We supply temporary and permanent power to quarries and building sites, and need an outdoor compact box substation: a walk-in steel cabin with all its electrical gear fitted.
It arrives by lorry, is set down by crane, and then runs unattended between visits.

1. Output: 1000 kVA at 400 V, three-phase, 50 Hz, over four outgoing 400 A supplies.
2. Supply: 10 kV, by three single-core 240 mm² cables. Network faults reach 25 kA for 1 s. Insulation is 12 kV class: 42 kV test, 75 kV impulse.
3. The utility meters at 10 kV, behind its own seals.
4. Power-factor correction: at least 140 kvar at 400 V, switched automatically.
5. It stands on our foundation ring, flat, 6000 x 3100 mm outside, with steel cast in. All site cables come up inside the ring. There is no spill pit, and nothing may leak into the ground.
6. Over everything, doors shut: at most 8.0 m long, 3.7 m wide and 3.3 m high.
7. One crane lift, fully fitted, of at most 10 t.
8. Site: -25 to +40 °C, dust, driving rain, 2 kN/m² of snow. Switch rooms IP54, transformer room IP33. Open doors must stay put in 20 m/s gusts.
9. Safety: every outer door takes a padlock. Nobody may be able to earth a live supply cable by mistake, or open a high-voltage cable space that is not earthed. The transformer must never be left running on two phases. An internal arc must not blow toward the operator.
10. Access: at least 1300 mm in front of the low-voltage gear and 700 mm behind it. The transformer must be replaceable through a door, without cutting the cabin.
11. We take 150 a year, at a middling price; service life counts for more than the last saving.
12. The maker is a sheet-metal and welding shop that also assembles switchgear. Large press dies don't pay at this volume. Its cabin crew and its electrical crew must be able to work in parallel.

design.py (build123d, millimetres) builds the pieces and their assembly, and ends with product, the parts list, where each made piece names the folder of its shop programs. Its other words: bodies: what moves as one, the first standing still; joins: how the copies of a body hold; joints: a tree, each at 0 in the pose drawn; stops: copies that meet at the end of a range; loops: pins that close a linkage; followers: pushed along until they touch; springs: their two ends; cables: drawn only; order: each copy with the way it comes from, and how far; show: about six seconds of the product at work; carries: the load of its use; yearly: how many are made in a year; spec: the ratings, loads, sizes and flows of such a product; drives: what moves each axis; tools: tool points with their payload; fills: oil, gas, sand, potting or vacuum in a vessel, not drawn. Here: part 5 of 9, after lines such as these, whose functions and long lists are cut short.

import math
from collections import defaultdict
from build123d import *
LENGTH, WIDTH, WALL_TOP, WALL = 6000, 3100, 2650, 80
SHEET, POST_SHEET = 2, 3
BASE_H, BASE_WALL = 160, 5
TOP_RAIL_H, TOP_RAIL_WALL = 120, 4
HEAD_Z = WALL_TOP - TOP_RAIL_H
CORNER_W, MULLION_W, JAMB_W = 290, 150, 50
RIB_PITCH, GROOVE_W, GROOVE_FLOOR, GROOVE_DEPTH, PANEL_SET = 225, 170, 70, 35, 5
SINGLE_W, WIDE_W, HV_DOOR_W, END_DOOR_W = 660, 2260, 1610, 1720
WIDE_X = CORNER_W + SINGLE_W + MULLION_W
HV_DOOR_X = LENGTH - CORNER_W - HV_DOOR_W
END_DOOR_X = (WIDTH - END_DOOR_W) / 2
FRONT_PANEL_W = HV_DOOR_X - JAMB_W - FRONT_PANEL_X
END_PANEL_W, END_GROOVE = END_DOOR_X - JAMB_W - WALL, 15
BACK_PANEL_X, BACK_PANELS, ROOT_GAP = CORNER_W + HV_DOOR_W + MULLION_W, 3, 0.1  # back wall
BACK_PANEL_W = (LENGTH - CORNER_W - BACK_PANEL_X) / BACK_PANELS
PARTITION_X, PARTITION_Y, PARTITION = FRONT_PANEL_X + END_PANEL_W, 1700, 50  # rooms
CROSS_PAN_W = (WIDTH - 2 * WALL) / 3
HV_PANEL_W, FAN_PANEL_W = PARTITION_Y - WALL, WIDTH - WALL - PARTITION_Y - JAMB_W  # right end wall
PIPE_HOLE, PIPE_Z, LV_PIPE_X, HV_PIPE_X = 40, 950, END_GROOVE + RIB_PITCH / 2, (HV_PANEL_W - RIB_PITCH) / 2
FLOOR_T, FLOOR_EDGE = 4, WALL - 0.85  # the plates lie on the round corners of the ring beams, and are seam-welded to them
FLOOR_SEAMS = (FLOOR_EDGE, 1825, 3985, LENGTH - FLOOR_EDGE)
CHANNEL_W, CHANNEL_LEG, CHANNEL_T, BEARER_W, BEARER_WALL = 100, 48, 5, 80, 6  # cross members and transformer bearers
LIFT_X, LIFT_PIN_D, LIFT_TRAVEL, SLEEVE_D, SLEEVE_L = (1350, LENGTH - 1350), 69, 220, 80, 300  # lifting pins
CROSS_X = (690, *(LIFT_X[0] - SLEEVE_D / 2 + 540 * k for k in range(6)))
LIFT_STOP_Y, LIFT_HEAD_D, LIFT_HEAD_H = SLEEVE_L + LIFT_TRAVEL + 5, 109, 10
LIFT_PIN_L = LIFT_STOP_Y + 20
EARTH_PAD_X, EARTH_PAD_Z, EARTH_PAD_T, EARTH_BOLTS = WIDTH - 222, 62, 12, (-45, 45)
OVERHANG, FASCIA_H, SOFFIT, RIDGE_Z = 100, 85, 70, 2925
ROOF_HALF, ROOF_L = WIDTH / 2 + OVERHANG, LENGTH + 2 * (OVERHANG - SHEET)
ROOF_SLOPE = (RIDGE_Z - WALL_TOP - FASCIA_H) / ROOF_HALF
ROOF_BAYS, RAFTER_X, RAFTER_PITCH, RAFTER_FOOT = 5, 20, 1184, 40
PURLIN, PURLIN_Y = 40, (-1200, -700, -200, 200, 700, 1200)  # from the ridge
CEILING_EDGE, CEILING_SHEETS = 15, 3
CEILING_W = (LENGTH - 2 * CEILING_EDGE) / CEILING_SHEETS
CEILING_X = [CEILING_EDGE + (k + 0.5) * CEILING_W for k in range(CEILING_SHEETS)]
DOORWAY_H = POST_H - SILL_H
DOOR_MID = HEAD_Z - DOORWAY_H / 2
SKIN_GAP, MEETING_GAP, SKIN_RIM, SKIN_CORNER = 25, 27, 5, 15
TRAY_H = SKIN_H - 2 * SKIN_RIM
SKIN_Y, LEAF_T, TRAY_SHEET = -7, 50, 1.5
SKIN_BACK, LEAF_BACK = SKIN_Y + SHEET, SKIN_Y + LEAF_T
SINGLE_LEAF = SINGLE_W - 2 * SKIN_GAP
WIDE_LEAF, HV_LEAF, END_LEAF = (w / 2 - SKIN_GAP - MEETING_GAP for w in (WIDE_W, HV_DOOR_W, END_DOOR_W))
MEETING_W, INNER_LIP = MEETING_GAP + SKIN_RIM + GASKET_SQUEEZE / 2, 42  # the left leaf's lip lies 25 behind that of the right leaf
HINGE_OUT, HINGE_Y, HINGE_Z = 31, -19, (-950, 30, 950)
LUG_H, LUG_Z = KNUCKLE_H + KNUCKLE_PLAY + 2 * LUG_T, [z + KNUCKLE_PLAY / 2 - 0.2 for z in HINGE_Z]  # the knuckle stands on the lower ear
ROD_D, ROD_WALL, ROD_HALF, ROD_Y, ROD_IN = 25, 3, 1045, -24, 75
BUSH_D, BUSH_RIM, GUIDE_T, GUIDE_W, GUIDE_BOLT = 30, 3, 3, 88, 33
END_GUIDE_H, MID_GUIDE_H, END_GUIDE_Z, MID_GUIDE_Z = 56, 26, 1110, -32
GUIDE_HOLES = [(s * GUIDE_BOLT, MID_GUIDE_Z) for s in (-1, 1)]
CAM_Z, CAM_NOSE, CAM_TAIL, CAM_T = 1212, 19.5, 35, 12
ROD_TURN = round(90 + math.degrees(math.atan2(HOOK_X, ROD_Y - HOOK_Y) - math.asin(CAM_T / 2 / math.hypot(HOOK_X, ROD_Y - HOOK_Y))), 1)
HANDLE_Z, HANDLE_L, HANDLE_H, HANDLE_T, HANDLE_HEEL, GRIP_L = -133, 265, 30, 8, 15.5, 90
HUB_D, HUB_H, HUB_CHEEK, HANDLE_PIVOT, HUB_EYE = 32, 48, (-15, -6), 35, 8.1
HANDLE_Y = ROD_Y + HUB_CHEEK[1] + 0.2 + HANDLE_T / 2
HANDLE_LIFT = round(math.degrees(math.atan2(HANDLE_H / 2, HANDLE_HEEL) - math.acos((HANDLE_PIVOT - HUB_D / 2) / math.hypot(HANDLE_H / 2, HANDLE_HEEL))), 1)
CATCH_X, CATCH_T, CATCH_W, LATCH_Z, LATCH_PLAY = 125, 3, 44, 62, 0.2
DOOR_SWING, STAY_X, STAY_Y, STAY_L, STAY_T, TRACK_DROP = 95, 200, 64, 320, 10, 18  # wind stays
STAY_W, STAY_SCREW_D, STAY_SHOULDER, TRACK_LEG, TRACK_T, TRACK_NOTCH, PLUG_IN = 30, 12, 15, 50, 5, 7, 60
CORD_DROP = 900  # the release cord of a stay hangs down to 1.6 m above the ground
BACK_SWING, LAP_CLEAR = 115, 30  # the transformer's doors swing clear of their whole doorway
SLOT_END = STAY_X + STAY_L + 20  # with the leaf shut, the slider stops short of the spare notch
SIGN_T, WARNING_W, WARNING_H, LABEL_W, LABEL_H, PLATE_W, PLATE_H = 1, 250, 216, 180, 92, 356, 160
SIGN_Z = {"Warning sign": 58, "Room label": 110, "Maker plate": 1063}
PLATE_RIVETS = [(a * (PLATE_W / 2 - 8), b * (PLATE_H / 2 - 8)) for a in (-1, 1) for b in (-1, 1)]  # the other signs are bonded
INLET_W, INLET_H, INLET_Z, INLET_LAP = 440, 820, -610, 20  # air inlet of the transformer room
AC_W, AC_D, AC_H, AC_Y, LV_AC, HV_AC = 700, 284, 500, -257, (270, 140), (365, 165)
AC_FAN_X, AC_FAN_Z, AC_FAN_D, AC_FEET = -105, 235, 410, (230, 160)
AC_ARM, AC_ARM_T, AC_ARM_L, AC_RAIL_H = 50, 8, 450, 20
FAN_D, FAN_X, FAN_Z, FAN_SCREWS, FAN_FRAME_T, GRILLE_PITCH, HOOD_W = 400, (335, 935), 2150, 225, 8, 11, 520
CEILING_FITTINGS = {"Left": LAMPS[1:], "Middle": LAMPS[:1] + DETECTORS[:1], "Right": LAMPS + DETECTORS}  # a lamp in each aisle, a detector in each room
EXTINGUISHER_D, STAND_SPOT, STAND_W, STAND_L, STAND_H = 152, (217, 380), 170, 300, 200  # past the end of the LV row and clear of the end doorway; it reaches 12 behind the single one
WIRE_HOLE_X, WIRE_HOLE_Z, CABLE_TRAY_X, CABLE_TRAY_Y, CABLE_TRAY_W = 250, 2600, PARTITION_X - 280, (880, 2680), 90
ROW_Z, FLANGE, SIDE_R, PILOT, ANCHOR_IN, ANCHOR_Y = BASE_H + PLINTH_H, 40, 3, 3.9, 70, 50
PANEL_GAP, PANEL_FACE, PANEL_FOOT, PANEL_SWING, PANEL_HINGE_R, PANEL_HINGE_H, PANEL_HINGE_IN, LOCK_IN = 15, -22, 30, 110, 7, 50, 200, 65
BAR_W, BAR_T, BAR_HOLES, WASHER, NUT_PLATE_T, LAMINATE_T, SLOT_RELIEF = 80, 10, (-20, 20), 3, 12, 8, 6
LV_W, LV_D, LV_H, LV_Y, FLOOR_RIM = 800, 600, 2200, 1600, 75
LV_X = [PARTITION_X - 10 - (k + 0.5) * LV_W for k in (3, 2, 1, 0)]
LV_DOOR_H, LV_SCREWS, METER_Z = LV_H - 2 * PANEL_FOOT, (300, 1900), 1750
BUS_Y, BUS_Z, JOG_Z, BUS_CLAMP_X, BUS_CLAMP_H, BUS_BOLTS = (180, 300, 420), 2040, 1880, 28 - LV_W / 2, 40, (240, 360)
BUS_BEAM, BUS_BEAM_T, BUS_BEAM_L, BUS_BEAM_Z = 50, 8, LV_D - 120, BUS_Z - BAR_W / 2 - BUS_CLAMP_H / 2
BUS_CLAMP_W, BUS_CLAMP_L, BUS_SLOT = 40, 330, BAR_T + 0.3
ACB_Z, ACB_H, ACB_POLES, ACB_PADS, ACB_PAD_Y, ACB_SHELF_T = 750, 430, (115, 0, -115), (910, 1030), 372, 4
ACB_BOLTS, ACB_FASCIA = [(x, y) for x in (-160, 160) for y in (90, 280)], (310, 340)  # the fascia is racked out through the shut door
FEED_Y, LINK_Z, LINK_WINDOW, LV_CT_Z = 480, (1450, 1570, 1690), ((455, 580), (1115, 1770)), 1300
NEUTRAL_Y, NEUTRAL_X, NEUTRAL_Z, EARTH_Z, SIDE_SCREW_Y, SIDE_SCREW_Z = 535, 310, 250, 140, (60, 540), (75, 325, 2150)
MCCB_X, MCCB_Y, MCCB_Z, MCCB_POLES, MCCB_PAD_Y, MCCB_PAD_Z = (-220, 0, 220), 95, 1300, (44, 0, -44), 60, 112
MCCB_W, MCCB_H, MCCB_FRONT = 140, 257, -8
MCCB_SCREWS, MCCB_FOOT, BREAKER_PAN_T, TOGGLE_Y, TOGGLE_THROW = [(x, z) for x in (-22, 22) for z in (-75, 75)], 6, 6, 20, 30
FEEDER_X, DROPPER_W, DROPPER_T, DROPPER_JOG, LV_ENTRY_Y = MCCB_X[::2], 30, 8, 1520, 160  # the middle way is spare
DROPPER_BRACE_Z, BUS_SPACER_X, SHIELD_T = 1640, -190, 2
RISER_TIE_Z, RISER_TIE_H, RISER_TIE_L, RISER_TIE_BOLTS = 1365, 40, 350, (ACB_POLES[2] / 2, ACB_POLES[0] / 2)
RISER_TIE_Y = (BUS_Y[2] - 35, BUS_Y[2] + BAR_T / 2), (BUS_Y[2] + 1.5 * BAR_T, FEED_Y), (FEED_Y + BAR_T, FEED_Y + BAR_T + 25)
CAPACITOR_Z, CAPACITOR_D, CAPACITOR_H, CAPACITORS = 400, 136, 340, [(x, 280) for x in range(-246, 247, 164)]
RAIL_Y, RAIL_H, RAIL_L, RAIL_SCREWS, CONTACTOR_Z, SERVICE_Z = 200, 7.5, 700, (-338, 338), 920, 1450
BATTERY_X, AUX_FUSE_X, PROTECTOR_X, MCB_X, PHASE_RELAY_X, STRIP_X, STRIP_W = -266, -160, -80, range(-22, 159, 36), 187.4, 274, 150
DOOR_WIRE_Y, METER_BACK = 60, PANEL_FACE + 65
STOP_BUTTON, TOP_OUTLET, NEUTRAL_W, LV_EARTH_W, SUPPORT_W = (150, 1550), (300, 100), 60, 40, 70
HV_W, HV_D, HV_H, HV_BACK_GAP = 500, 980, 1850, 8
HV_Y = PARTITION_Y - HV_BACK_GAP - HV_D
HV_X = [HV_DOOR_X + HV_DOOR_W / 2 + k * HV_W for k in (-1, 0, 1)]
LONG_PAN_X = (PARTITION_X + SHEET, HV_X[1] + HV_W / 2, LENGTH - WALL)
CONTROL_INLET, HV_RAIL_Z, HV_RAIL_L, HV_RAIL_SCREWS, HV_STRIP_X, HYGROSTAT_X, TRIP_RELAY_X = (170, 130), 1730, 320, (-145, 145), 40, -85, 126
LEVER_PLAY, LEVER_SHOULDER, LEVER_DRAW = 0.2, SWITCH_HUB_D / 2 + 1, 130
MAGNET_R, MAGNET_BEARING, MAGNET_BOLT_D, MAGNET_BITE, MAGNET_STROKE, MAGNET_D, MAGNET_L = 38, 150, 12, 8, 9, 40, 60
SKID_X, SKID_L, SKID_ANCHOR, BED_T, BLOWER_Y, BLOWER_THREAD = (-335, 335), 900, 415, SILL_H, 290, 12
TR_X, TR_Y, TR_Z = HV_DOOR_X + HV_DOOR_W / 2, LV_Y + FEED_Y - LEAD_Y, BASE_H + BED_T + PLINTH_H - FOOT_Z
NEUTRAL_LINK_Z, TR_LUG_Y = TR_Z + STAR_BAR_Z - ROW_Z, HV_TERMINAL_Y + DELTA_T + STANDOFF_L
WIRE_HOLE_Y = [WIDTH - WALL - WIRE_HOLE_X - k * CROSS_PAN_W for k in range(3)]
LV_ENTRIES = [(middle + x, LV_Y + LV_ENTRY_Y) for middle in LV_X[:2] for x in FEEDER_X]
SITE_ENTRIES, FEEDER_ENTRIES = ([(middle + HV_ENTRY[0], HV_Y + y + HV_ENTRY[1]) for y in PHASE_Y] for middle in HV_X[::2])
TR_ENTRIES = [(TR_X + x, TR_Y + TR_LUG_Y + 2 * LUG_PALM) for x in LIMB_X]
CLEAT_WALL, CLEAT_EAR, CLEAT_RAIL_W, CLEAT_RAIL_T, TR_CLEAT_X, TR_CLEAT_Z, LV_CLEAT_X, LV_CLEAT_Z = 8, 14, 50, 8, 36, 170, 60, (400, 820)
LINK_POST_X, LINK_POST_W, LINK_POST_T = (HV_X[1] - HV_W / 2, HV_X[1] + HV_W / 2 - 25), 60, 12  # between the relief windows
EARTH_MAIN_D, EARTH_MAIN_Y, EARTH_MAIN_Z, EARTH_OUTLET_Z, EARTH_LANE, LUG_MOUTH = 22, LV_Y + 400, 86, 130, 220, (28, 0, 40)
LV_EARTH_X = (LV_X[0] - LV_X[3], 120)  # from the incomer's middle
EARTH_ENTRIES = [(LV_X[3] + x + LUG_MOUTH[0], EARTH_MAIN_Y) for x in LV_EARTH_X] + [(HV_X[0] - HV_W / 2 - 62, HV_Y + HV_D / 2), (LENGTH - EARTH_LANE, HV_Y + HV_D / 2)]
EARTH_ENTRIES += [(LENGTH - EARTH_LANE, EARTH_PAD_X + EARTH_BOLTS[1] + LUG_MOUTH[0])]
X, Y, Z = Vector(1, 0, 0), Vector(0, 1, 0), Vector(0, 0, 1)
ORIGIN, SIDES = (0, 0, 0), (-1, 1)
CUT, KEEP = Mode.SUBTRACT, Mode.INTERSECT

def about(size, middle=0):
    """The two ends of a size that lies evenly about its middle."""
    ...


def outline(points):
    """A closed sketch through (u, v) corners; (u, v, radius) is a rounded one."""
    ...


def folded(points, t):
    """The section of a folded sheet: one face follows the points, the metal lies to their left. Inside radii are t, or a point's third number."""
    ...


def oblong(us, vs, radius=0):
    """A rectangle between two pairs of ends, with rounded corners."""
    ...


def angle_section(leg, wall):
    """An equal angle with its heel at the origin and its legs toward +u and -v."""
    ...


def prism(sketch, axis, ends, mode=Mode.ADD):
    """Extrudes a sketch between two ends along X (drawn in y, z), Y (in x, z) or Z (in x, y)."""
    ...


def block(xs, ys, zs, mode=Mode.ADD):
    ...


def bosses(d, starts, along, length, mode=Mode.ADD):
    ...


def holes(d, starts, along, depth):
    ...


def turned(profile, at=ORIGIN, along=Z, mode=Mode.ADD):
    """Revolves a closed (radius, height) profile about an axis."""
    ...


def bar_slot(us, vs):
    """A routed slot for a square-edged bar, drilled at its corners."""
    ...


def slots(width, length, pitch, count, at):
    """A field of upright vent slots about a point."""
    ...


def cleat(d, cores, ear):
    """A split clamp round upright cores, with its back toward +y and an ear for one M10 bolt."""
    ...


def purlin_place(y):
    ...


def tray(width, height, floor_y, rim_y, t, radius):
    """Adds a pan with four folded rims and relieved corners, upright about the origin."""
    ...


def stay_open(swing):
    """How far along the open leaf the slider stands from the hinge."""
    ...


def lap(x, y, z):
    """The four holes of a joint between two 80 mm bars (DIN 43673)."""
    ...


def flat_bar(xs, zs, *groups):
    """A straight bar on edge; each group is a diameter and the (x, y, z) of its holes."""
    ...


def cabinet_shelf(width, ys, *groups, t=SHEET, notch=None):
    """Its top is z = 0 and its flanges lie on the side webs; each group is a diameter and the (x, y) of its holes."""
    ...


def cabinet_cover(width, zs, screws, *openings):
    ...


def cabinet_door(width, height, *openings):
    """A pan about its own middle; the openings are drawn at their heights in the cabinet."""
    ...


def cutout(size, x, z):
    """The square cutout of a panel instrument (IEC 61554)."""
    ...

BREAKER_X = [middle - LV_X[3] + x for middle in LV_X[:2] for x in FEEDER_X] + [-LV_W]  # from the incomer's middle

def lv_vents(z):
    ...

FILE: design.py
def make_lv_rear_cover():
    return cabinet_cover(LV_W, (4, LV_H - 4), LV_SCREWS, lv_vents(BUS_Z))


def toggle_window(x):
    return oblong(about(70, x), about(110, MCCB_Z), 4)


def make_feeder_door():
    return cabinet_door(LV_W, LV_DOOR_H, lv_vents(NEUTRAL_Z), cutout(92, 0, METER_Z), *map(toggle_window, FEEDER_X))


def make_capacitor_door():
    return cabinet_door(LV_W, LV_DOOR_H, lv_vents(NEUTRAL_Z), cutout(138, 0, METER_Z), toggle_window(0))


def make_incomer_door():
    button = Pos(STOP_BUTTON) * Circle(11.25)  # 22 mm hole
    return cabinet_door(LV_W, LV_DOOR_H, lv_vents(NEUTRAL_Z), oblong(about(ACB_FASCIA[0] + 6), about(ACB_FASCIA[1] + 6, ACB_Z + ACB_H / 2), 8), cutout(92, 0, METER_Z), button)


def mounting_pan(height, t, d, spots):
    half = LV_W / 2 - SHEET
    with BuildPart() as piece:
        prism(folded([(-half, FLANGE), (-half, 0), (half, 0), (half, FLANGE)], t), Z, about(height))
        holes(d, [(x, 0, z) for x, z in spots], Y, t)
    return piece.part


def make_breaker_pan():
    return mounting_pan(200, BREAKER_PAN_T, 6, [(middle + x, z) for middle in MCCB_X for x, z in MCCB_SCREWS])  # M6


def make_rail_pan():
    return mounting_pan(120, SHEET, PILOT, [(x, 0) for x in RAIL_SCREWS])


def make_cleat_rail():
    """Welded in between a feeder cabinet's sides."""
    with BuildPart() as piece:
        block(about(LV_W - 2 * SHEET), (0, CLEAT_RAIL_T), about(CLEAT_RAIL_W))
        holes(10, [X * (x + LV_CLEAT_X) for x in FEEDER_X], Y, CLEAT_RAIL_T)  # M10
    return piece.part


def make_main_breaker_shelf():
    return cabinet_shelf(LV_W, (20, 340), (13.5, ACB_BOLTS), t=ACB_SHELF_T)


def make_capacitor_shelf():
    return cabinet_shelf(LV_W, (110, 450), (13.5, CAPACITORS), t=POST_SHEET)


def make_bus_beam():
    with BuildPart() as piece:
        prism(angle_section(BUS_BEAM, BUS_BEAM_T), Y, about(BUS_BEAM_L, LV_D / 2))
        holes(8, [(BUS_CLAMP_X + LV_W / 2 - SHEET, y, 0) for y in BUS_BOLTS], -Z, BUS_BEAM_T)  # M8
    return piece.part


def make_bus_clamp():
    with BuildPart() as piece:
        block(about(BUS_CLAMP_W), about(BUS_CLAMP_L), (0, BUS_CLAMP_H))
        for y in BUS_Y:
            block(about(BUS_CLAMP_W), about(BUS_SLOT, y - LV_D / 2), (BUS_CLAMP_H / 2, BUS_CLAMP_H), CUT)
        holes(9, [(0, y - LV_D / 2, 0) for y in BUS_BOLTS], Z, BUS_CLAMP_H)
    return piece.part


def busbar(phase):
    taps = [(x + MCCB_POLES[phase], 0, 0) for x in BREAKER_X]  # M10
    return flat_bar((BUS_CLAMP_X - 3 * LV_W - 10, ACB_POLES[phase] + BAR_W / 2), about(BAR_W), (13.5, lap(ACB_POLES[phase], 0, 0)), (10, taps))


def make_l1_busbar():
    return busbar(0)


def make_l2_busbar():
    return busbar(1)


def make_l3_busbar():
    return busbar(2)


def return_bar(width, *terminals):
    ends = (BREAKER_X[0] - 20, NEUTRAL_X + BAR_W / 2)
    return flat_bar(ends, about(width), (13.5, [X * (NEUTRAL_X + x) for x in BAR_HOLES]), (10, [X * x for x in (*BREAKER_X[:-1], *terminals)]))  # M10


def make_neutral_bar():
    return return_bar(NEUTRAL_W)


def make_earth_bar():
    return return_bar(LV_EARTH_W, *LV_EARTH_X)


def make_neutral_dropper():
    """Also the one link between the star point and earth."""
    spots = lap(0, 0, NEUTRAL_LINK_Z) + [(x, 0, z) for x in BAR_HOLES for z in (EARTH_Z, NEUTRAL_Z)]
    return flat_bar(about(BAR_W), (EARTH_Z - 20, NEUTRAL_LINK_Z + BAR_W / 2), (13.5, spots))


SUPPORT_SLOTS = [(about(BAR_T + 0.4), (z - width / 2, z + width / 2 + 0.5)) for width, z in ((LV_EARTH_W, EARTH_Z), (NEUTRAL_W, NEUTRAL_Z))]


def make_neutral_support():
    with BuildPart() as piece:
        prism(oblong(about(SUPPORT_W), (SIDE_SCREW_Z[0] - 15, SIDE_SCREW_Z[1] + 15), 5), X, (-LAMINATE_T, 0))
        for ys, zs in SUPPORT_SLOTS:
            prism(bar_slot(ys, zs), X, (-LAMINATE_T, 0), CUT)
        holes(5.5, [(0, 0, z) for z in SIDE_SCREW_Z[:2]], -X, LAMINATE_T)
    return piece.part


DROPPER_SLOTS = [(about(DROPPER_W + 1, x + pole), about(DROPPER_T + 1, y - (BAR_T + DROPPER_T) / 2)) for x in MCCB_X for pole, y in zip(MCCB_POLES, BUS_Y)]
SPACER_SLOTS = [(about(BAR_T + 0.4, y), about(BAR_W + 0.5, -0.25)) for y in BUS_Y]


def make_dropper_brace():
    """Ties the droppers of a cabinet together just above their cranks, so that their short-circuit forces cancel."""
    with BuildPart() as piece:
        prism(oblong(about(2 * (MCCB_X[2] + MCCB_POLES[0] + 36)), (BUS_Y[0] - 35, BUS_Y[2] + 20), 8), Z, (-LAMINATE_T, 0))
        for xs, ys in DROPPER_SLOTS:
            prism(bar_slot(xs, ys), Z, (-LAMINATE_T, 0), CUT)
    return piece.part


def make_bus_spacer():
    """Ties the ends of the three busbars together beside the risers' joints."""
    with BuildPart() as piece:
        prism(oblong((BUS_Y[0] - 40, BUS_Y[2] + 40), about(BAR_W + 60), 8), X, (0, LAMINATE_T))
        for ys, zs in SPACER_SLOTS:
            prism(bar_slot(ys, zs), X, (0, LAMINATE_T), CUT)
    return piece.part


def riser_tie(layer, hole):
    """One of three bars that clamp the six risers, whose opposite currents push them apart."""
    near, far = RISER_TIE_Y[layer]
    with BuildPart() as piece:
        block(about(RISER_TIE_L), (0, far - near), about(RISER_TIE_H))
        holes(hole, [X * x for x in RISER_TIE_BOLTS], Y, far - near)
    return piece.part


def make_front_riser_tie():
    return riser_tie(0, 9)


def make_middle_riser_tie():
    return riser_tie(1, 9)


def make_rear_riser_tie():
    return riser_tie(2, 8)  # M8


def riser(path, joint_z):
    """Its foot lies on a pad of the main breaker."""
    with BuildPart() as piece:
        prism(folded([(ACB_PAD_Y - 20, path[0][1]), *path, (path[-1][0], joint_z + BAR_W / 2)], BAR_T), X, about(BAR_W))
        holes(11, [(x, ACB_PAD_Y, path[0][1]) for x in BAR_HOLES], Z, BAR_T)
        holes(13.5, lap(0, path[-1][0], joint_z), -Y, BAR_T)
    return piece.part


def feed_riser(phase):
    return riser([(FEED_Y + BAR_T, ACB_PADS[0])], LINK_Z[phase])


def bus_riser(phase):
    rear, own = BUS_Y[2] + 1.5 * BAR_T, BUS_Y[phase] + 1.5 * BAR_T
    return riser([(rear, ACB_PADS[1]), *([(rear, JOG_Z), (own, JOG_Z)] if own < rear else [])], BUS_Z)


def dropper(phase):
    foot, y = MCCB_Z + MCCB_PAD_Z, BUS_Y[phase] - BAR_T / 2
    with BuildPart() as piece:
        prism(folded([(MCCB_PAD_Y, foot - 15), (MCCB_PAD_Y, DROPPER_JOG), (y, DROPPER_JOG), (y, BUS_Z + 15)], DROPPER_T), X, about(DROPPER_W))
        holes(11, [(0, MCCB_PAD_Y, foot), (0, y, BUS_Z)], -Y, DROPPER_T)  # one M10 bolt at each end
    return piece.part


def make_l1_feed_riser():
    return feed_riser(0)


def make_l2_feed_riser():
    return feed_riser(1)


def make_l3_feed_riser():
    return feed_riser(2)


def make_l1_bus_riser():
    return bus_riser(0)


def make_l2_bus_riser():
    return bus_riser(1)


def make_l3_bus_riser():
    return bus_riser(2)


def make_l1_dropper():
    return dropper(0)


def make_l2_dropper():
    return dropper(1)


def make_l3_dropper():
    return dropper(2)


def make_main_breaker():
    face, middle = PANEL_FACE + 3, ACB_H / 2
    with BuildPart() as piece:
        block(about(430), (10, 340), (0, ACB_H))
        prism(oblong(about(ACB_FASCIA[0]), about(ACB_FASCIA[1], middle), 8), Y, (face, 10))
        block((-130, -50), (face, face + 2), about(220, middle), CUT)  # trip unit
        block((90, 112), (face, face + 12), about(240, middle), CUT)  # charging lever
        bosses(28, [(x, face, middle + 20) for x in (-10, 45)], -Y, 4)  # off and on
        holes(16, [(20, face, middle - 130)], Y, 20)  # racking socket
        prism(slots(80, 150, (abs(ACB_POLES[0]), 1), (3, 1), (0, 220)), Z, (ACB_H - 6, ACB_H), CUT)  # arc chutes
        for pole in ACB_POLES:
            for z in ACB_PADS:
                block(about(BAR_W, pole), (340, ACB_PAD_Y + 22), (z - ACB_Z - 15, z - ACB_Z))
        holes(10, [(pole + x, ACB_PAD_Y, z - ACB_Z) for pole in ACB_POLES for x in BAR_HOLES for z in ACB_PADS], -Z, 15)
        holes(12, [(x, y, 0) for x, y in ACB_BOLTS], Z, 26)
    return piece.part


def make_lv_current_transformer():
    with BuildPart() as piece:
        prism(oblong(about(110), about(58, BAR_T / 2), 12), Z, (-55, -10))
        block(about(24), (BAR_T + 2, BAR_T + 10), (-10, 10))  # lug of the clamping screw
        block(about(BAR_W + 2), (0, BAR_T + 2), (-55, -10), CUT)
        holes(6, [(0, BAR_T + 2, 0)], Y, 8)
    return piece.part


def make_feeder_breaker():
    face, front = PANEL_FACE + 3, MCCB_FRONT
    with BuildPart() as piece:
        block(about(MCCB_W), (front, MCCB_Y), about(MCCB_H))
        prism(oblong(about(90), about(124), 5), Y, (face, front))
        prism(slots(DROPPER_W + 4, 40, (MCCB_POLES[0], 2 * MCCB_PAD_Z), (3, 2), (0, 0)), Y, (front, MCCB_PAD_Y), CUT)
        holes(10, [(x, MCCB_PAD_Y, MCCB_PAD_Z) for x in MCCB_POLES], Y, 20)
        for x in MCCB_POLES:  # box terminals for the outgoing cores
            block(about(DROPPER_W, x), (MCCB_PAD_Y - 28, MCCB_PAD_Y), about(26, -MCCB_PAD_Z))
            bosses(14, [(x, MCCB_PAD_Y - 28, -MCCB_PAD_Z)], -Y, 10)
        holes(13, [(x, front, z) for x, z in MCCB_SCREWS], Y, MCCB_Y - front - MCCB_FOOT)
        holes(6.6, [(x, MCCB_Y, z) for x, z in MCCB_SCREWS], -Y, MCCB_FOOT)
        block(about(24.4), (face, TOGGLE_Y + 12), about(36), CUT)
        holes(8.1, [(-16, TOGGLE_Y, 0)], X, 32)
    return piece.part


def make_breaker_toggle():
    with BuildPart() as piece:
        prism(oblong((-72, 7), about(14), 4), X, about(24))
        bosses(8, [-X * 15.9], X, 31.8)
    return piece.part


def make_terminal_shield():
    """Covers both rows of a breaker's terminals; its pegs are pushed into the screw wells."""
    half = MCCB_H / 2
    with BuildPart() as piece:
        block(about(MCCB_W), (MCCB_FRONT - SHIELD_T, MCCB_FRONT), about(MCCB_H + 2 * SHIELD_T))
        block(about(92), (MCCB_FRONT - SHIELD_T, MCCB_FRONT), about(126), CUT)
        for s, reach in ((1, MCCB_PAD_Y - DROPPER_T - 2), (-1, MCCB_PAD_Y - 30)):
            block(about(MCCB_W), (MCCB_FRONT, reach), (s * half, s * (half + SHIELD_T)))
        bosses(13.08, [(x, MCCB_FRONT, z) for x, z in MCCB_SCREWS], Y, 12)
    return piece.part


def make_capacitor():
    with BuildPart() as piece:
        turned([(0, -20), (6, -20), (6, 0), (CAPACITOR_D / 2, 0, 4), (CAPACITOR_D / 2, CAPACITOR_H, 3), (0, CAPACITOR_H)])
        block(about(54), about(36), (CAPACITOR_H, CAPACITOR_H + 32))
    return piece.part


def hat_rail(length, screws):
    """DIN rail 35 x 7.5 (IEC 60715)."""
    with BuildPart() as piece:
        prism(outline([(y, s * z) for s in SIDES for y, z in ((0, 13.5), (-6.5, 13.5), (-6.5, 17.5), (-RAIL_H, 17.5), (-RAIL_H, 12.5), (-1, 12.5))[::s]]), X, about(length))
        holes(5.3, [(x, 0, 0) for x in screws], -Y, 1)
    return piece.part


def make_din_rail():
    return hat_rail(RAIL_L, RAIL_SCREWS)


def make_short_din_rail():
    return hat_rail(HV_RAIL_L, HV_RAIL_SCREWS)


def rail_device(width, height, shoulder, nose):
    """A device on a DIN foot, with the floor of its recess on y = 0."""
    with BuildPart() as piece:
        block(about(width), (-shoulder, 5), about(height))
        block(about(width), (-nose, -shoulder), about(45))
        block(about(width - 10), (-nose - 8, -nose), (2, 12))
        prism(outline([(y, s * z) for s in SIDES for y, z in ((0, 17.65), (1.1, 17.65), (1.1, 16), (2.5, 16), (5, 17.65))[::s]]), X, about(width), CUT)
    return piece.part


def make_contactor():
    return rail_device(70, 120, 85, 115)


def make_step_breaker():
    return rail_device(80.6, 88, 44, 66)


def make_service_breaker():
    return rail_device(35.6, 88, 44, 66)


def make_surge_protector():
    return rail_device(71.6, 88, 44, 66)


def make_auxiliary_fuse_switch():
    return rail_device(80.6, 88, 44, 70)


def make_trip_battery():
    return rail_device(123, 124, 110, 115)


def make_hygrostat():
    return rail_device(53.6, 68, 44, 60)


def make_trip_relay():
    return rail_device(17.6, 88, 44, 60)


def make_phase_relay():
    return rail_device(22.1, 88, 44, 60)


def make_terminal_strip():
    foot = rail_device(STRIP_W, 58, 36, 44)
    with BuildPart() as piece:
        add(foot)
        holes(4, [(x, -44, s * 13) for x in range(-69, 70, 6) for s in SIDES], Y, 8)
    return piece.part


def make_stop_button():
    back = TRAY_SHEET
    with BuildPart() as piece:
        turned([(0, -32), (20, -32, 8), (20, -20), (9, -18), (9, -10), (15, -10), (15, 0), (11.05, 0), (11.05, back), (11.75, back), (11.05, back + 5), (11.05, 45), (0, 45)], along=Y)
    return piece.part


# ================================================================ Where each copy goes, what holds it, and in which order
PLACES, BODIES = defaultdict(list), defaultdict(list, cabin=[])
JOINS, JOINTS, STOPS, LOOPS, FOLLOWERS, SPRINGS, DRIVES, CABLES, GROUPS = ([] for _ in range(9))
FRONT, RIGHT, BACK, LEFT = (Pos(x, y, 0) * Rot(0, 0, 90 * k) for k, (x, y) in enumerate(((0, 0), (LENGTH, 0), (LENGTH, WIDTH), (0, WIDTH))))
HALF_TURN, UPSIDE_DOWN = Rot(0, 0, 180), Rot(0, 180, 0)
BEFORE_EARTHING = {"incoming switch": {"earthing lock": MAGNET_STROKE, "operating lever": LEVER_DRAW}}
SHEATH, CONTROL, EARTH_WIRE, NEUTRAL_WIRE, LIVE_WIRE = "#d8d8d4 plastic", "#55585a plastic", "#9fb52a plastic", "#2f6fc0 plastic", "#6b3a26 plastic"


def facing(at, way):
    """The place of a screw, nut or pin whose own z points that way."""
    return Plane(at, x_dir=Y if abs(way.X) > 0.9 else X, z_dir=way).location


def numbers(vector):
    return [round(v, 4) + 0.0 for v in vector]

class Bench:
    """A sub-assembly with a frame of its own, which notes the copies as they are put on."""

    def __init__(self, frame=Pos(), body="cabin", steps=None):
        self.frame, self.body, self.steps = frame, body, [] if steps is None else steps

    def at(self, place=Pos(), body=None):
        """The same sub-assembly, seen from another frame."""
        return Bench(self.frame * place, body or self.body, self.steps)

    def aside(self, place=Pos(), body=None):
        """A new sub-assembly, to be fitted to this one when it is complete."""
        return Bench(self.frame * place, body or self.body)

    def point(self, at):
        return numbers((self.frame * Pos(at)).position)

    def way(self, along):
        return numbers((self.frame * Pos(along)).position - self.frame.position)

    def note(self, piece, place=Pos(), body=None, **joins):
        """Names a copy and lists its body and its joins: weld=copy or copies, glue=..., and so on."""
        PLACES[piece].append(self.frame * place)
        copy = f"{piece}-{len(PLACES[piece])}"
        BODIES[body or self.body].append(copy)
        JOINS.extend([copy, other, kind] for kind, others in joins.items() for other in ([others] if isinstance(others, str) else others))
        return copy

    def step(self, copies, *moves, **words):
        """One step of the order; the moves lead from the copies' place outward."""
        if len(moves) == 1:
            words |= {"from": self.way(moves[0].normalized()), "travel": round(moves[0].length)}
        elif moves:
            words["path"] = [self.way(move) for move in moves]
        self.steps.append({"put": list(copies), **words})
        return copies

    def put(self, piece, place=Pos(), *moves, body=None, **joins):
        return self.step([self.note(piece, place, body, **joins)], *moves)[0]

    def put_all(self, piece, places, *moves, **joins):
        return self.step([self.note(piece, place, **joins) for place in places], *moves)

    def fasten(self, piece, points, way, travel=30, *moves, **joins):
        """Screws, nuts or rivets that go on from one side."""
        return self.put_all(piece, [facing(at, way) for at in points], way * travel, *moves, **joins)

    def bolt_up(self, points, way, grip, *moves, bolt="Joint bolt", length=40):
        """M12 joints: heads on the points, nuts on the far side of the grip."""
        self.fasten(bolt, points, way, length, *moves)
        self.fasten("Joint nut", [Vector(at) - way * grip for at in points], -way, length - grip, *moves)

    def bolt_laps(self, middles, plate_moves, bolt_moves):
        """Joints of two 80 mm bars: a nut plate on the -y face, whose middles are given, and four bolts from +y."""
        self.put_all("Nut plate", [Pos(at) for at in middles], *plate_moves)
        self.fasten("Joint bolt", [at for x, y, z in middles for at in lap(x, y + 2 * BAR_T, z)], Y, 41, *bolt_moves)

    def cable(self, d, finish, *points):
        """Each point is a place, the way that the cable runs there, and the body if that one moves."""
        CABLES.append({"d": d, "finish": finish, "through": [[(*body, "cabin")[0], self.point(at), self.way(way)] for at, way, *body in points]})

    def wire(self, d, finish, *corners, door=None):
        """A cable in straight runs, with bends of four diameters; with a door, those corners that lie in its pan move with it."""
        spots, through = [Vector(corner) for corner in corners], []
        for k, (a, b) in enumerate(zip(spots, spots[1:])):
            way, bend = (b - a).normalized(), min(4 * d, 0.45 * (b - a).length)
            for corner, at in ((a, a + way * bend * (k > 0)), (b, b - way * bend * (k < len(spots) - 2))):
                through.append([door if door and corner.Y < DOOR_WIRE_Y + 1 else "cabin", self.point(at), self.way(way)])
        CABLES.append({"d": d, "finish": finish, "through": through})

    def fit(self, name, other, *moves, **words):
        GROUPS.append({"group": name, "steps": other.steps})
        self.step(["@" + name], *moves, **words)

    def joint(self, name, kind, at, axis, on=None, **words):
        """A joint that moves the body of the same name."""
        JOINTS.append({"name": name, "type": kind, "on": on or self.body, "moves": name, "at": self.point(at), "axis": self.way(axis), **words})


def stop(joint, at, *between):
    STOPS.append({"joint": joint, "at": at, "between": list(between)})


site = Bench()
front, right, back, left = [site.at(wall) for wall in (FRONT, RIGHT, BACK, LEFT)]
BEAM, TOP_RAIL, FLOOR, POSTS, PANELS = {}, {}, [], {}, []


def fit_base():
    BEAM[front] = front.put("Side beam")
    for wall in (left, right):
        BEAM[wall] = wall.put("End beam", Pos(), Z * 200, weld=BEAM[front])
    BEAM[back] = back.put("Side beam", Pos(), Z * 200, weld=[BEAM[left], BEAM[right]])
    members = {x: site.put("Cross member", Pos(x, WALL, BASE_H - FLOOR_T - CHANNEL_W / 2), Z * 200, weld=[BEAM[front], BEAM[back]]) for x in CROSS_X}
    site.fasten("Frame grommet", [(x, EARTH_MAIN_Y, EARTH_MAIN_Z) for x in CROSS_X], X)
    site.put("Cable duct", Pos(), Z * 200, weld=[BEAM[back], "Right floor plate-1"])
    for wall in (left, right):
        wall.put("Earth block", Pos(EARTH_PAD_X, WALL + EARTH_PAD_T, EARTH_PAD_Z), Z * 200, weld=BEAM[wall])
    members |= {TR_X + x: site.put("Transformer bearer", Pos(TR_X + x, WALL, BASE_H - FLOOR_T), Z * 200, weld=[BEAM[front], BEAM[back]]) for x in SKID_X}
    for k, (wall, x) in enumerate(((wall, x) for wall in (front, back) for x in LIFT_X), 1):
        name, at = f"lifting pin {k}", (x, 0, BASE_H / 2)
        beside = members[min(members, key=lambda member: abs(member - wall.point(at)[0]))]
        tube = wall.put("Lifting sleeve", facing(at, Y), -Y * 320, weld=[BEAM[wall], beside])
        pin = wall.put("Lifting pin", facing(at, Y) * Rot(0, 0, 90), -Y * (LIFT_PIN_L + 25), body=name)
        cross = wall.put("Cross pin", Pos(x, LIFT_STOP_Y, (BASE_H - SLEEVE_D) / 2), Z * BASE_H, body=name, press=pin)
        wall.joint(name, "slide", at, -Y, range=[0, LIFT_TRAVEL])
        stop(name, 0, pin, tube)
        stop(name, LIFT_TRAVEL, cross, tube)
    for piece, start, end in zip(("Left floor plate", "Middle floor plate", "Right floor plate"), FLOOR_SEAMS, FLOOR_SEAMS[1:]):
        rim = [BEAM[front], BEAM[back], *(FLOOR[-1:] or [BEAM[left]]), *[BEAM[right]] * (end == FLOOR_SEAMS[-1])]
        FLOOR.append(site.put(piece, Pos(start, FLOOR_EDGE, BASE_H), Z * 50, weld=rim + [copy for x, copy in members.items() if start < x < end + CHANNEL_LEG]))
    for wall in (left, right):
        wall.put("Earth pad", Pos(EARTH_PAD_X, 0, EARTH_PAD_Z), -Y * 30, weld=BEAM[wall])


def fit_walls():
    """Each wall from left to right, every member seam-welded to the base and to the one before."""
    corner, mullion, jamb = ("Corner post", CORNER_W), ("Mullion", MULLION_W), ("Jamb", JAMB_W)
    runs = {
        front: (0, [corner, ("Single sill", SINGLE_W), mullion, ("Wide sill", WIDE_W), jamb, ("Front wall panel", FRONT_PANEL_W), jamb, ("HV sill", HV_DOOR_W), corner]),
        back: (0, [corner, ("Transformer sill", HV_DOOR_W), mullion, *[("Back wall panel", BACK_PANEL_W)] * BACK_PANELS, corner]),
        left: (WALL, [("Pipe wall panel", END_PANEL_W), jamb, ("End sill", END_DOOR_W), jamb, ("End wall panel", END_PANEL_W)]),
        right: (WALL, [("HV wall panel", HV_PANEL_W), jamb, ("Fan panel", FAN_PANEL_W)]),
    }
    ends = {left: ("Corner post-4", "Corner post-1"), right: ("Corner post-2", "Corner post-3")}
    upright = defaultdict(list)
    for wall, (x, run) in runs.items():
        before = ends.get(wall, ())[:1]
        for k, (piece, width) in enumerate(run, 1):
            after = ends.get(wall, ())[1:] if k == len(run) else ()
            copy = wall.put(piece, Pos(x, PANEL_SET * ("panel" in piece), BASE_H), -Y * 100, weld=[BEAM[wall], *before, *after])
            if "wall panel" in piece:
                PANELS.append((wall, x, piece.split()[0], copy))
            if "sill" not in piece:
                upright[wall].append(copy)
                POSTS[wall, x] = POSTS[wall, x + width] = copy
            x, before = x + width, [copy]
    for x in FAN_X:
        hood = Pos(PARTITION_Y + JAMB_W + x, PANEL_SET, FAN_Z + HOOD_W / 2) * Rot(45, 0, 0) * Pos(0, 0, 2 * SHEET)
        right.put("Fan hood", hood, -Y * 50, weld="Fan panel-1")
    right.put("Fan frame", Pos(PARTITION_Y + JAMB_W, PANEL_SET + POST_SHEET, FAN_Z), Y * 100, Z * 700, weld="Fan panel-1")
    before = [POSTS[back, CORNER_W + HV_DOOR_W]]
    for k, piece in enumerate(("Link partition", "Cross partition", "Cross partition")):
        before = [site.put(piece, Pos(PARTITION_X, WIDTH - WALL - k * CROSS_PAN_W, BASE_H) * Rot(0, 0, -90), Z * 2500, weld=[FLOOR[1], *before])]
    for piece, x, other in zip(("Long partition", "Feeder partition"), LONG_PAN_X, (FLOOR[2], [FLOOR[2], "Long partition-1", POSTS[right, PARTITION_Y]])):
        site.put(piece, Pos(x, PARTITION_Y, BASE_H), Z * 2500, weld=other)
    site.put_all("Link post", [Pos(x, LV_Y, ROW_Z) for x in LINK_POST_X], Z * 2500, weld=[FLOOR[2], "Long partition-1", "Right ceiling sheet-1"])
    for wall, side in ((front, "Front"), (back, "Back"), (left, "Left"), (right, "Right")):
        rail, mitres = wall.aside(Pos(0, 0, HEAD_Z)), [TOP_RAIL[front], TOP_RAIL[back]] if wall in ends else []
        TOP_RAIL[wall] = rail.put(f"{side} top rail", weld=upright[wall] + mitres)
        if wall is not right:
            rail.put(f"{side} stay strip", Pos(0, STAY_Y, TOP_RAIL_WALL), X * LENGTH, weld=TOP_RAIL[wall])
        wall.fit(f"{side.lower()} top rail", rail, Z * 150)


def fit_roof():
    roof = site.at(Pos(0, WIDTH / 2, WALL_TOP))
    ceiling = []
    for k, (bay, x) in enumerate(zip(CEILING_FITTINGS, CEILING_X)):
        end = [TOP_RAIL[left]] if k == 0 else [TOP_RAIL[right]] if k == CEILING_SHEETS - 1 else []
        ceiling.append(roof.put(f"{bay} ceiling sheet", Pos(x, 0, 0), Z * 50, weld=[TOP_RAIL[front], TOP_RAIL[back], *end, *ceiling[-1:]]))
    site.put("Cable tray", Pos(CABLE_TRAY_X, 0, WALL_TOP), -Z * 300, -X * 800, -Y * WIDTH, weld=ceiling[1])
    spots = [RAFTER_X + k * RAFTER_PITCH for k in range(ROOF_BAYS + 1)]
    rafters = [roof.put("Rafter", Pos(x, 0, 0), Z * 50, weld=ceiling[int((x - CEILING_EDGE) // CEILING_W)]) for x in spots]
    for x in spots[:-1]:
        roof.put("Ceiling insulation", Pos(x, 0, 0), Z * 300, glue=ceiling[int((x + RAFTER_PITCH / 2) // CEILING_W)])
    purlins = [roof.put("Purlin", Pos(LENGTH / 2, 0, 0) * purlin_place(y), Vector(0, math.copysign(ROOF_SLOPE, y), 1) * 60, weld=rafters) for y in PURLIN_Y]
    fascias = [wall.put("Fascia", Pos(LENGTH / 2, -OVERHANG, WALL_TOP), -Y * 100, weld=rafters) for wall in (front, back)]
    gables = [wall.put("Gable", Pos(WIDTH / 2, -OVERHANG, WALL_TOP) * Rot(0, 0, 90), -Y * 100, weld=purlins + fascias) for wall in (left, right)]
    sheets = []
    for k in range(ROOF_BAYS):  # arc spot welds at 300 on each purlin, and stitches of 40 at 150 on the inner rafters, whose top flange the sheet is
        start, end = (SHEET - OVERHANG + bay * ROOF_L / ROOF_BAYS for bay in (k, k + 1))
        last = gables[1:] if k == ROOF_BAYS - 1 else []
        under = [rafter for x, rafter in zip(spots[1:-1], rafters[1:-1]) if start < x < end]
        sheets.append(roof.note("Roof sheet", Pos(start, 0, 0), weld=[*(sheets[-1:] or gables[:1]), *fascias, *last, *purlins, *under]))
    for k in sorted(range(ROOF_BAYS), key=lambda bay: abs(bay - ROOF_BAYS // 2)):  # from the middle outward, so that each rafter lies just behind an open edge
        roof.step([sheets[k]], Z * 50)


def unlocked(door):
    return {door + " latch": 150, door + " handle": HANDLE_LIFT, door + " rod": 95}


class Leaf:
    """One leaf with its hinges, lock gear and stay. Its frame lies on the wall's face, at the middle of the skin."""

    def __init__(self, wall, edge, hand, width, size, tray=None, paired=True):
        self.wall, self.edge, self.hand, self.width, self.size, self.tray, self.paired = wall, edge, hand, width, size, tray or size, paired
        self.title = self.tray + ("" if not paired else " left" if hand > 0 else " right")
        self.name = self.title.lower() + " door"
        self.under = self.name.replace("left", "right") if paired and hand > 0 else None  # the leaf that laps over this one
        self.swing = BACK_SWING if self.tray == "Back" else DOOR_SWING
        self.here = wall.at(Pos(edge + hand * (SKIN_GAP + width / 2), 0, DOOR_MID))
        self.flip = Pos() if hand > 0 else UPSIDE_DOWN
        self.hinge_x, self.rod_x = -hand * (width / 2 + SKIN_GAP + HINGE_OUT), hand * (width / 2 - ROD_IN)

    def fit_frame_gear(self):
        """Lugs and keepers go on with the shell's other welds."""
        here = self.here
        self.lugs = here.step([here.note("Hinge lug", Pos(self.hinge_x, HINGE_Y, z), weld=POSTS[self.wall, self.edge]) for z in LUG_Z], -Y * 30)
        self.keeper = here.note("Upper keeper", Pos(self.rod_x, 0, CAM_Z) * self.flip, weld=TOP_RAIL[self.wall])
        here.step([self.keeper, here.note("Lower keeper", Pos(self.rod_x, 0, -CAM_Z) * self.flip, weld=BEAM[self.wall])], -Y * 30)

    def fit_leaf(self):
        hand, louvred, leaf = self.hand, self.tray == "Back", self.here.aside(body=self.name)
        self.skin = skin = leaf.put(f"{self.title} door skin")
        leaf.put("Lock stile", Pos(self.rod_x, SKIN_BACK, 0), Y * 30, weld=skin)
        if louvred:
            leaf.put("Louvre panel", Pos(0, SKIN_BACK + TRAY_SHEET, INLET_Z) * Rot(90, 0, 0), Y * 30, weld=skin)
        leaf.step([leaf.note("Hinge blade", Pos(self.hinge_x, HINGE_Y, z) * self.flip, weld=skin) for z in HINGE_Z], -Y * 30)
        self.retainer = leaf.put("Handle retainer", Pos(self.rod_x - hand * CATCH_X, SKIN_Y, HANDLE_Z), -Y * 40, weld=skin)
        inner = leaf.aside()
        self.pan = pan = inner.put(f"{self.tray} door tray", weld=skin)
        self.track = inner.put("Back stay track" if louvred else "Stay track", Pos(self.hinge_x + hand * (SLOT_END + stay_open(self.swing)) / 2, 0, DOORWAY_H / 2 - TRACK_DROP), Y * 30, weld=pan)
        if louvred:
            inner.put("Louvre screen", Pos(0, LEAF_BACK, INLET_Z), Y * 30, weld=pan)
        else:
            inner.put(f"{self.size} door core", self.flip, -Y * 60, glue=[skin, pan])
        leaf.fit(self.name + " tray", inner, Y * 60)
        sign = "Room label" if hand < 0 else "Warning sign"
        leaf.put(sign, Pos(0, SKIN_Y, SIGN_Z[sign]), -Y * 20, glue=skin)
        if not self.paired:
            plate = leaf.at(Pos(0, SKIN_Y, SIGN_Z["Maker plate"]))
            plate.put("Maker plate", Pos(), -Y * 20)
            plate.fasten("Sign rivet", [(x, -SIGN_T, z) for x, z in PLATE_RIVETS], -Y)
        self.here.fit(self.name + " leaf", leaf, -Y * 150)
        self.here.step([self.here.note("Hinge pin", Pos(self.hinge_x, HINGE_Y, z + LUG_H / 2), press=lug) for z, lug in zip(LUG_Z, self.lugs)], Z * 75)

    def fit_lock(self):
        hand, door = self.hand, self.name
        rod, handle, latch = (f"{door} {part}" for part in ("rod", "handle", "latch"))
        leaf = self.here.at(Pos(self.rod_x, 0, 0), door)
        bar = leaf.aside(Pos(0, ROD_Y, 0), rod)
        tube = bar.put("Locking rod", Pos(0, 0, -ROD_HALF))
        hub = bar.put("Handle hub", Pos(0, 0, HANDLE_Z) * self.flip, -Z * 1000, weld=tube)
        bar.put("Middle bush", Pos(0, 0, MID_GUIDE_Z), Z * 1150, body=door)
        for end in SIDES:
            tip = bar.aside()
            cam = tip.put("Lock cam", Pos(0, 0, end * CAM_Z) * Rot(0, 0, 90 - 90 * hand) * Rot(90 - 90 * end, 0, 0), weld=tube)
            tip.put("End bush", Pos(0, 0, end * END_GUIDE_Z), -Z * end * 120, body=door)
            bar.fit(f"{door} {'upper' if end > 0 else 'lower'} cam", tip, Z * end * 30)
        leaf.fit(door + " lock bar", bar, -Y * 80, turn={"at": leaf.point((0, ROD_Y, 0)), "axis": [0, 0, hand], "angle": 95})
        leaf.put_all("End guide", [Pos(0, ROD_Y, s * END_GUIDE_Z) for s in SIDES], -Y * 50, weld=self.skin)  # so the lock can't be unbolted from outside
        leaf.put("Middle guide", Pos(0, ROD_Y, MID_GUIDE_Z), -Y * 50)
        leaf.fasten("Guide bolt", [(x, SKIN_Y - GUIDE_T, z) for x, z in GUIDE_HOLES], -Y)
        catch = Vector(-hand * CATCH_X, SKIN_Y, HANDLE_Z)
        pivot = Vector(-hand * HANDLE_PIVOT, HANDLE_Y, HANDLE_Z)
        lever = leaf.put("Door handle", Pos(pivot) * self.flip, Z * 42, -Y * 40, body=handle)
        leaf.put("Handle grip", Pos(pivot) * self.flip * Pos(-HANDLE_L, 0, 0), -X * hand * 95, body=handle, glue=lever)
        leaf.fasten("Handle rivet", [(pivot.X, ROD_Y + HUB_CHEEK[0], HANDLE_Z)], -Y, body=rod, stake=hub)
        hanger = catch + (0, -CATCH_T - LATCH_PLAY, LATCH_Z)
        leaf.put("Handle latch", Pos(hanger), -Y * 40, body=latch)
        leaf.fasten("Latch rivet", [hanger - Y * (CATCH_T + LATCH_PLAY)], -Y, stake=self.skin)
        leaf.joint(latch, "hinge", hanger, Y * hand, holds_by="hand")
        leaf.joint(handle, "hinge", pivot, Y * hand, on=rod, range=[0, HANDLE_LIFT], after={latch: 150}, holds_by="hand")
        leaf.joint(rod, "hinge", (0, ROD_Y, 0), Z * hand, range=[0, ROD_TURN], after={latch: 150, handle: HANDLE_LIFT})
        first = unlocked(self.under) | {self.under: LAP_CLEAR} if self.under else {}
        self.here.joint(door, "hinge", (self.hinge_x, HINGE_Y, 0), -Z * hand, range=[0, self.swing], after=first | unlocked(door))
        stop(handle, 0, lever, self.retainer)
        stop(handle, HANDLE_LIFT, lever, hub)
        stop(rod, ROD_TURN, cam, self.keeper)

    def fit_gaskets(self):
        """After the last weld and its paint, the strips are threaded under the hinge blades and the rod, and bonded."""
        seals, half, shift = self.here.at(self.flip, self.name), self.width / 2 - SKIN_RIM, MEETING_W / 2 * self.paired
        for piece, place in (
            ("Side gasket", Pos(-half, 0, 0) * UPSIDE_DOWN),
            ("Inner meeting gasket" if self.under else "Meeting gasket" if self.paired else "Side gasket", Pos(half, 0, 0)),
            (f"{self.size} left gasket" if self.paired else "Single cross gasket", Pos(shift, 0, TRAY_H / 2) * Rot(0, -90, 0)),
            (f"{self.size} right gasket" if self.paired else "Single cross gasket", Pos(shift, 0, -TRAY_H / 2) * Rot(0, 90, 0)),
        ):
            seals.step([seals.note(piece, place, glue=self.pan)], in_place="threaded")

    def fit(self, other=None):
        """The stay's slider is screwed in last, from the room, while the other leaf of the pair stands open."""
        here, stay = self.here, self.name + " stay"
        pivot = Vector(self.hinge_x + self.hand * STAY_X, STAY_Y, DOORWAY_H / 2)
        arm = pivot - Z * (STAY_T + 0.4)
        tip = arm + X * self.hand * STAY_L
        here.put("Stay arm", Pos(arm) * Rot(0, 0, 90 - 90 * self.hand), -Y * 120, body=stay)
        here.put("Stay pivot", Pos(pivot + Z * TOP_RAIL_WALL), -Z * 30, -Y * 120)
        self.fit_leaf()
        self.fit_lock()
        self.fit_gaskets()
        slider = here.note("Stay slider", Pos(tip), stay)
        opened = {"aside": {copy: here.way(-Y * 900) for copy in BODIES[other.name]}} if other else {}
        here.step([slider], -Z * 200, Y * 60, X * self.hand * (self.width + 150), -Y * 500, **opened)
        here.joint(stay, "hinge", arm, Z)
        LOOPS.append({"between": [self.name, stay], "type": "slot", "at": here.point(tip - Z * STAY_T), "axis": [0, 0, 1], "along": here.way(X)})
        stop(self.name, self.swing, self.track, slider)
        knot, inward = tip + (-self.hand * 40, STAY_W / 2, STAY_T / 2), -X * self.hand
        cleat = Vector(knot.X, LEAF_BACK + TRACK_LEG, DOORWAY_H / 2 - TRACK_DROP - TRACK_T) + inward * 160
        here.cable(4, "#c0281e plastic", (knot, Y, stay), (knot + (0, 30, -60), -Z, stay), (knot + (0, 30, -CORD_DROP) + inward * 80, inward, self.name), (cleat, Z, self.name))
        jamb, z = self.hinge_x + self.hand * HINGE_OUT, HINGE_Z[-1]  # the leaf's earth braid
        here.cable(6, "copper", ((jamb, STAY_Y, z), X * self.hand), ((jamb + self.hand * 70, WALL, z - 130), X * self.hand), ((jamb + self.hand * 110, LEAF_BACK, z), -Y, self.name))


LEAVES = [Leaf(front, CORNER_W, 1, SINGLE_LEAF, "Single", paired=False)]
for wall, start, doorway, *kind in (
    (front, WIDE_X, WIDE_W, WIDE_LEAF, "Wide"),
    (front, HV_DOOR_X, HV_DOOR_W, HV_LEAF, "HV"),
    (left, END_DOOR_X, END_DOOR_W, END_LEAF, "End"),
    (back, CORNER_W, HV_DOOR_W, HV_LEAF, "HV", "Back"),  # transformer doors
):
    LEAVES += [Leaf(wall, start, 1, *kind), Leaf(wall, start + doorway, -1, *kind)]


def fit_beds():
    for x in SKID_X:
        bed = site.put("Transformer bed", Pos(TR_X + x, TR_Y, BASE_H), Z * 30, weld=FLOOR[2])
        site.put("Skid claw", Pos(TR_X + x, TR_Y - SKID_L / 2, BASE_H + BED_T), Z * 30, weld=bed)
    for piece, x, start, depth, plates in (("LV rail", LV_X[0], LV_Y, LV_D, FLOOR[:2]), ("HV rail", HV_X[0], HV_Y, HV_D, FLOOR[2])):
        site.put_all(piece, [Pos(x, start + y, ROW_Z) for y in (ANCHOR_Y, depth - ANCHOR_Y)], Z * 30, weld=plates)


def fit_brackets():
    site.put("Extinguisher stand", Pos(*STAND_SPOT, BASE_H), Z * 50, X * 400, -Y * 1000, weld=FLOOR[0])
    for wall, (x, z) in ((left, LV_AC), (right, HV_AC)):
        wall.put_all("Condenser arm", [Pos(x + s * AC_FEET[0] - AC_ARM / 2, 0, z - AC_RAIL_H) for s in SIDES], -Y * 30, weld=BEAM[wall])


def fit_linings():
    """Boards and sheets come in through the nearest doorway."""
    for wall, x, kind, panel in PANELS:
        kind = "Narrow" if kind in ("Front", "End") else kind
        way_in = {
            front: (Y * 200, -X * 1000, -Y * 500),
            back: (Y * 720, X * LENGTH),
            left: (Y * 45, X * (END_DOOR_X + 200 - x), -Y * 500),  # behind the extinguisher's stand
            right: (Y * 255, -X * 2000),
        }[wall]
        boards = [wall.put(f"{kind} insulation", Pos(x, 0, BASE_H), *way_in, glue=panel)]
        if kind == "HV":
            boards.append(wall.put("HV plain insulation", Pos(x + HV_PANEL_W / 2, 0, BASE_H), *way_in, glue=panel))
        wall.put(f"{kind} lining", Pos(x, 0, BASE_H), *way_in, glue=boards)
        wall.cable(5, EARTH_WIRE, ((x + 300, WALL, HEAD_Z - 50), Y), ((x + 300, WALL + 30, HEAD_Z), Z), ((x + 300, WALL, HEAD_Z + 50), -Y))
    for middle, fittings in zip(CEILING_X, CEILING_FITTINGS.values()):
        for piece, y, screws in fittings:
            at = Vector(middle, y, WALL_TOP)
            way_in = (X * (WIDE_X + WIDE_W / 2 - at.X), -Y * WIDTH) if at.X < PARTITION_X else (Y * math.copysign(1000, y - PARTITION_Y),)
            site.put(piece, Pos(at), -Z * 300, *way_in)
            site.fasten("Sheet screw", [at + (x, 0, -3) for x in screws], -Z, 300, *way_in)
    site.fasten("Sheet grommet", [(PARTITION_X, y, WIRE_HOLE_Z) for y in WIRE_HOLE_Y], -X, 60, -Z * 300, -X * 1000, -Y * WIDTH)
    for wall, x in ((left, LV_PIPE_X), (right, HV_PIPE_X)):
        wall.fasten("Sheet grommet", [(WALL + x, PANEL_SET, PIPE_Z)], -Y)
    site.fasten("HV grommet", [(x, y, BASE_H) for x, y in SITE_ENTRIES], Z, 100, -Y * 1800)
    site.fasten("Bridge grommet", [(x, y, BASE_H) for x, y in FEEDER_ENTRIES], Z, 100, -Y * 1800)
    site.fasten("Floor gland", [(x, y, BASE_H) for x, y in TR_ENTRIES], Z, 100, Y * 500, snap=FLOOR[2])
    for x, y in EARTH_ENTRIES:
        way_in = (X * (WIDE_X + WIDE_W / 2 - x), -Y * WIDTH) if x < PARTITION_X else (X * (HV_X[1] - x), Y * math.copysign(1500, y - PARTITION_Y))
        site.fasten("Floor gland", [(x, y, BASE_H)], Z, 150, *way_in, snap=FLOOR[sum(x > seam for seam in FLOOR_SEAMS[1:-1])])
    site.step([site.note("LV cable gland", Pos(x, y, BASE_H), snap=FLOOR[x > FLOOR_SEAMS[1]]) for x, y in LV_ENTRIES], Z * 100, -X * 2500)


def fit_link(room, piece, joint):
    bar = room.aside(Pos(joint))
    bar.put("Flexible connector", Pos(), X * 30, solder=bar.put(piece))
    room.fit(piece.lower() + " with its braid", bar, -X * LENGTH)
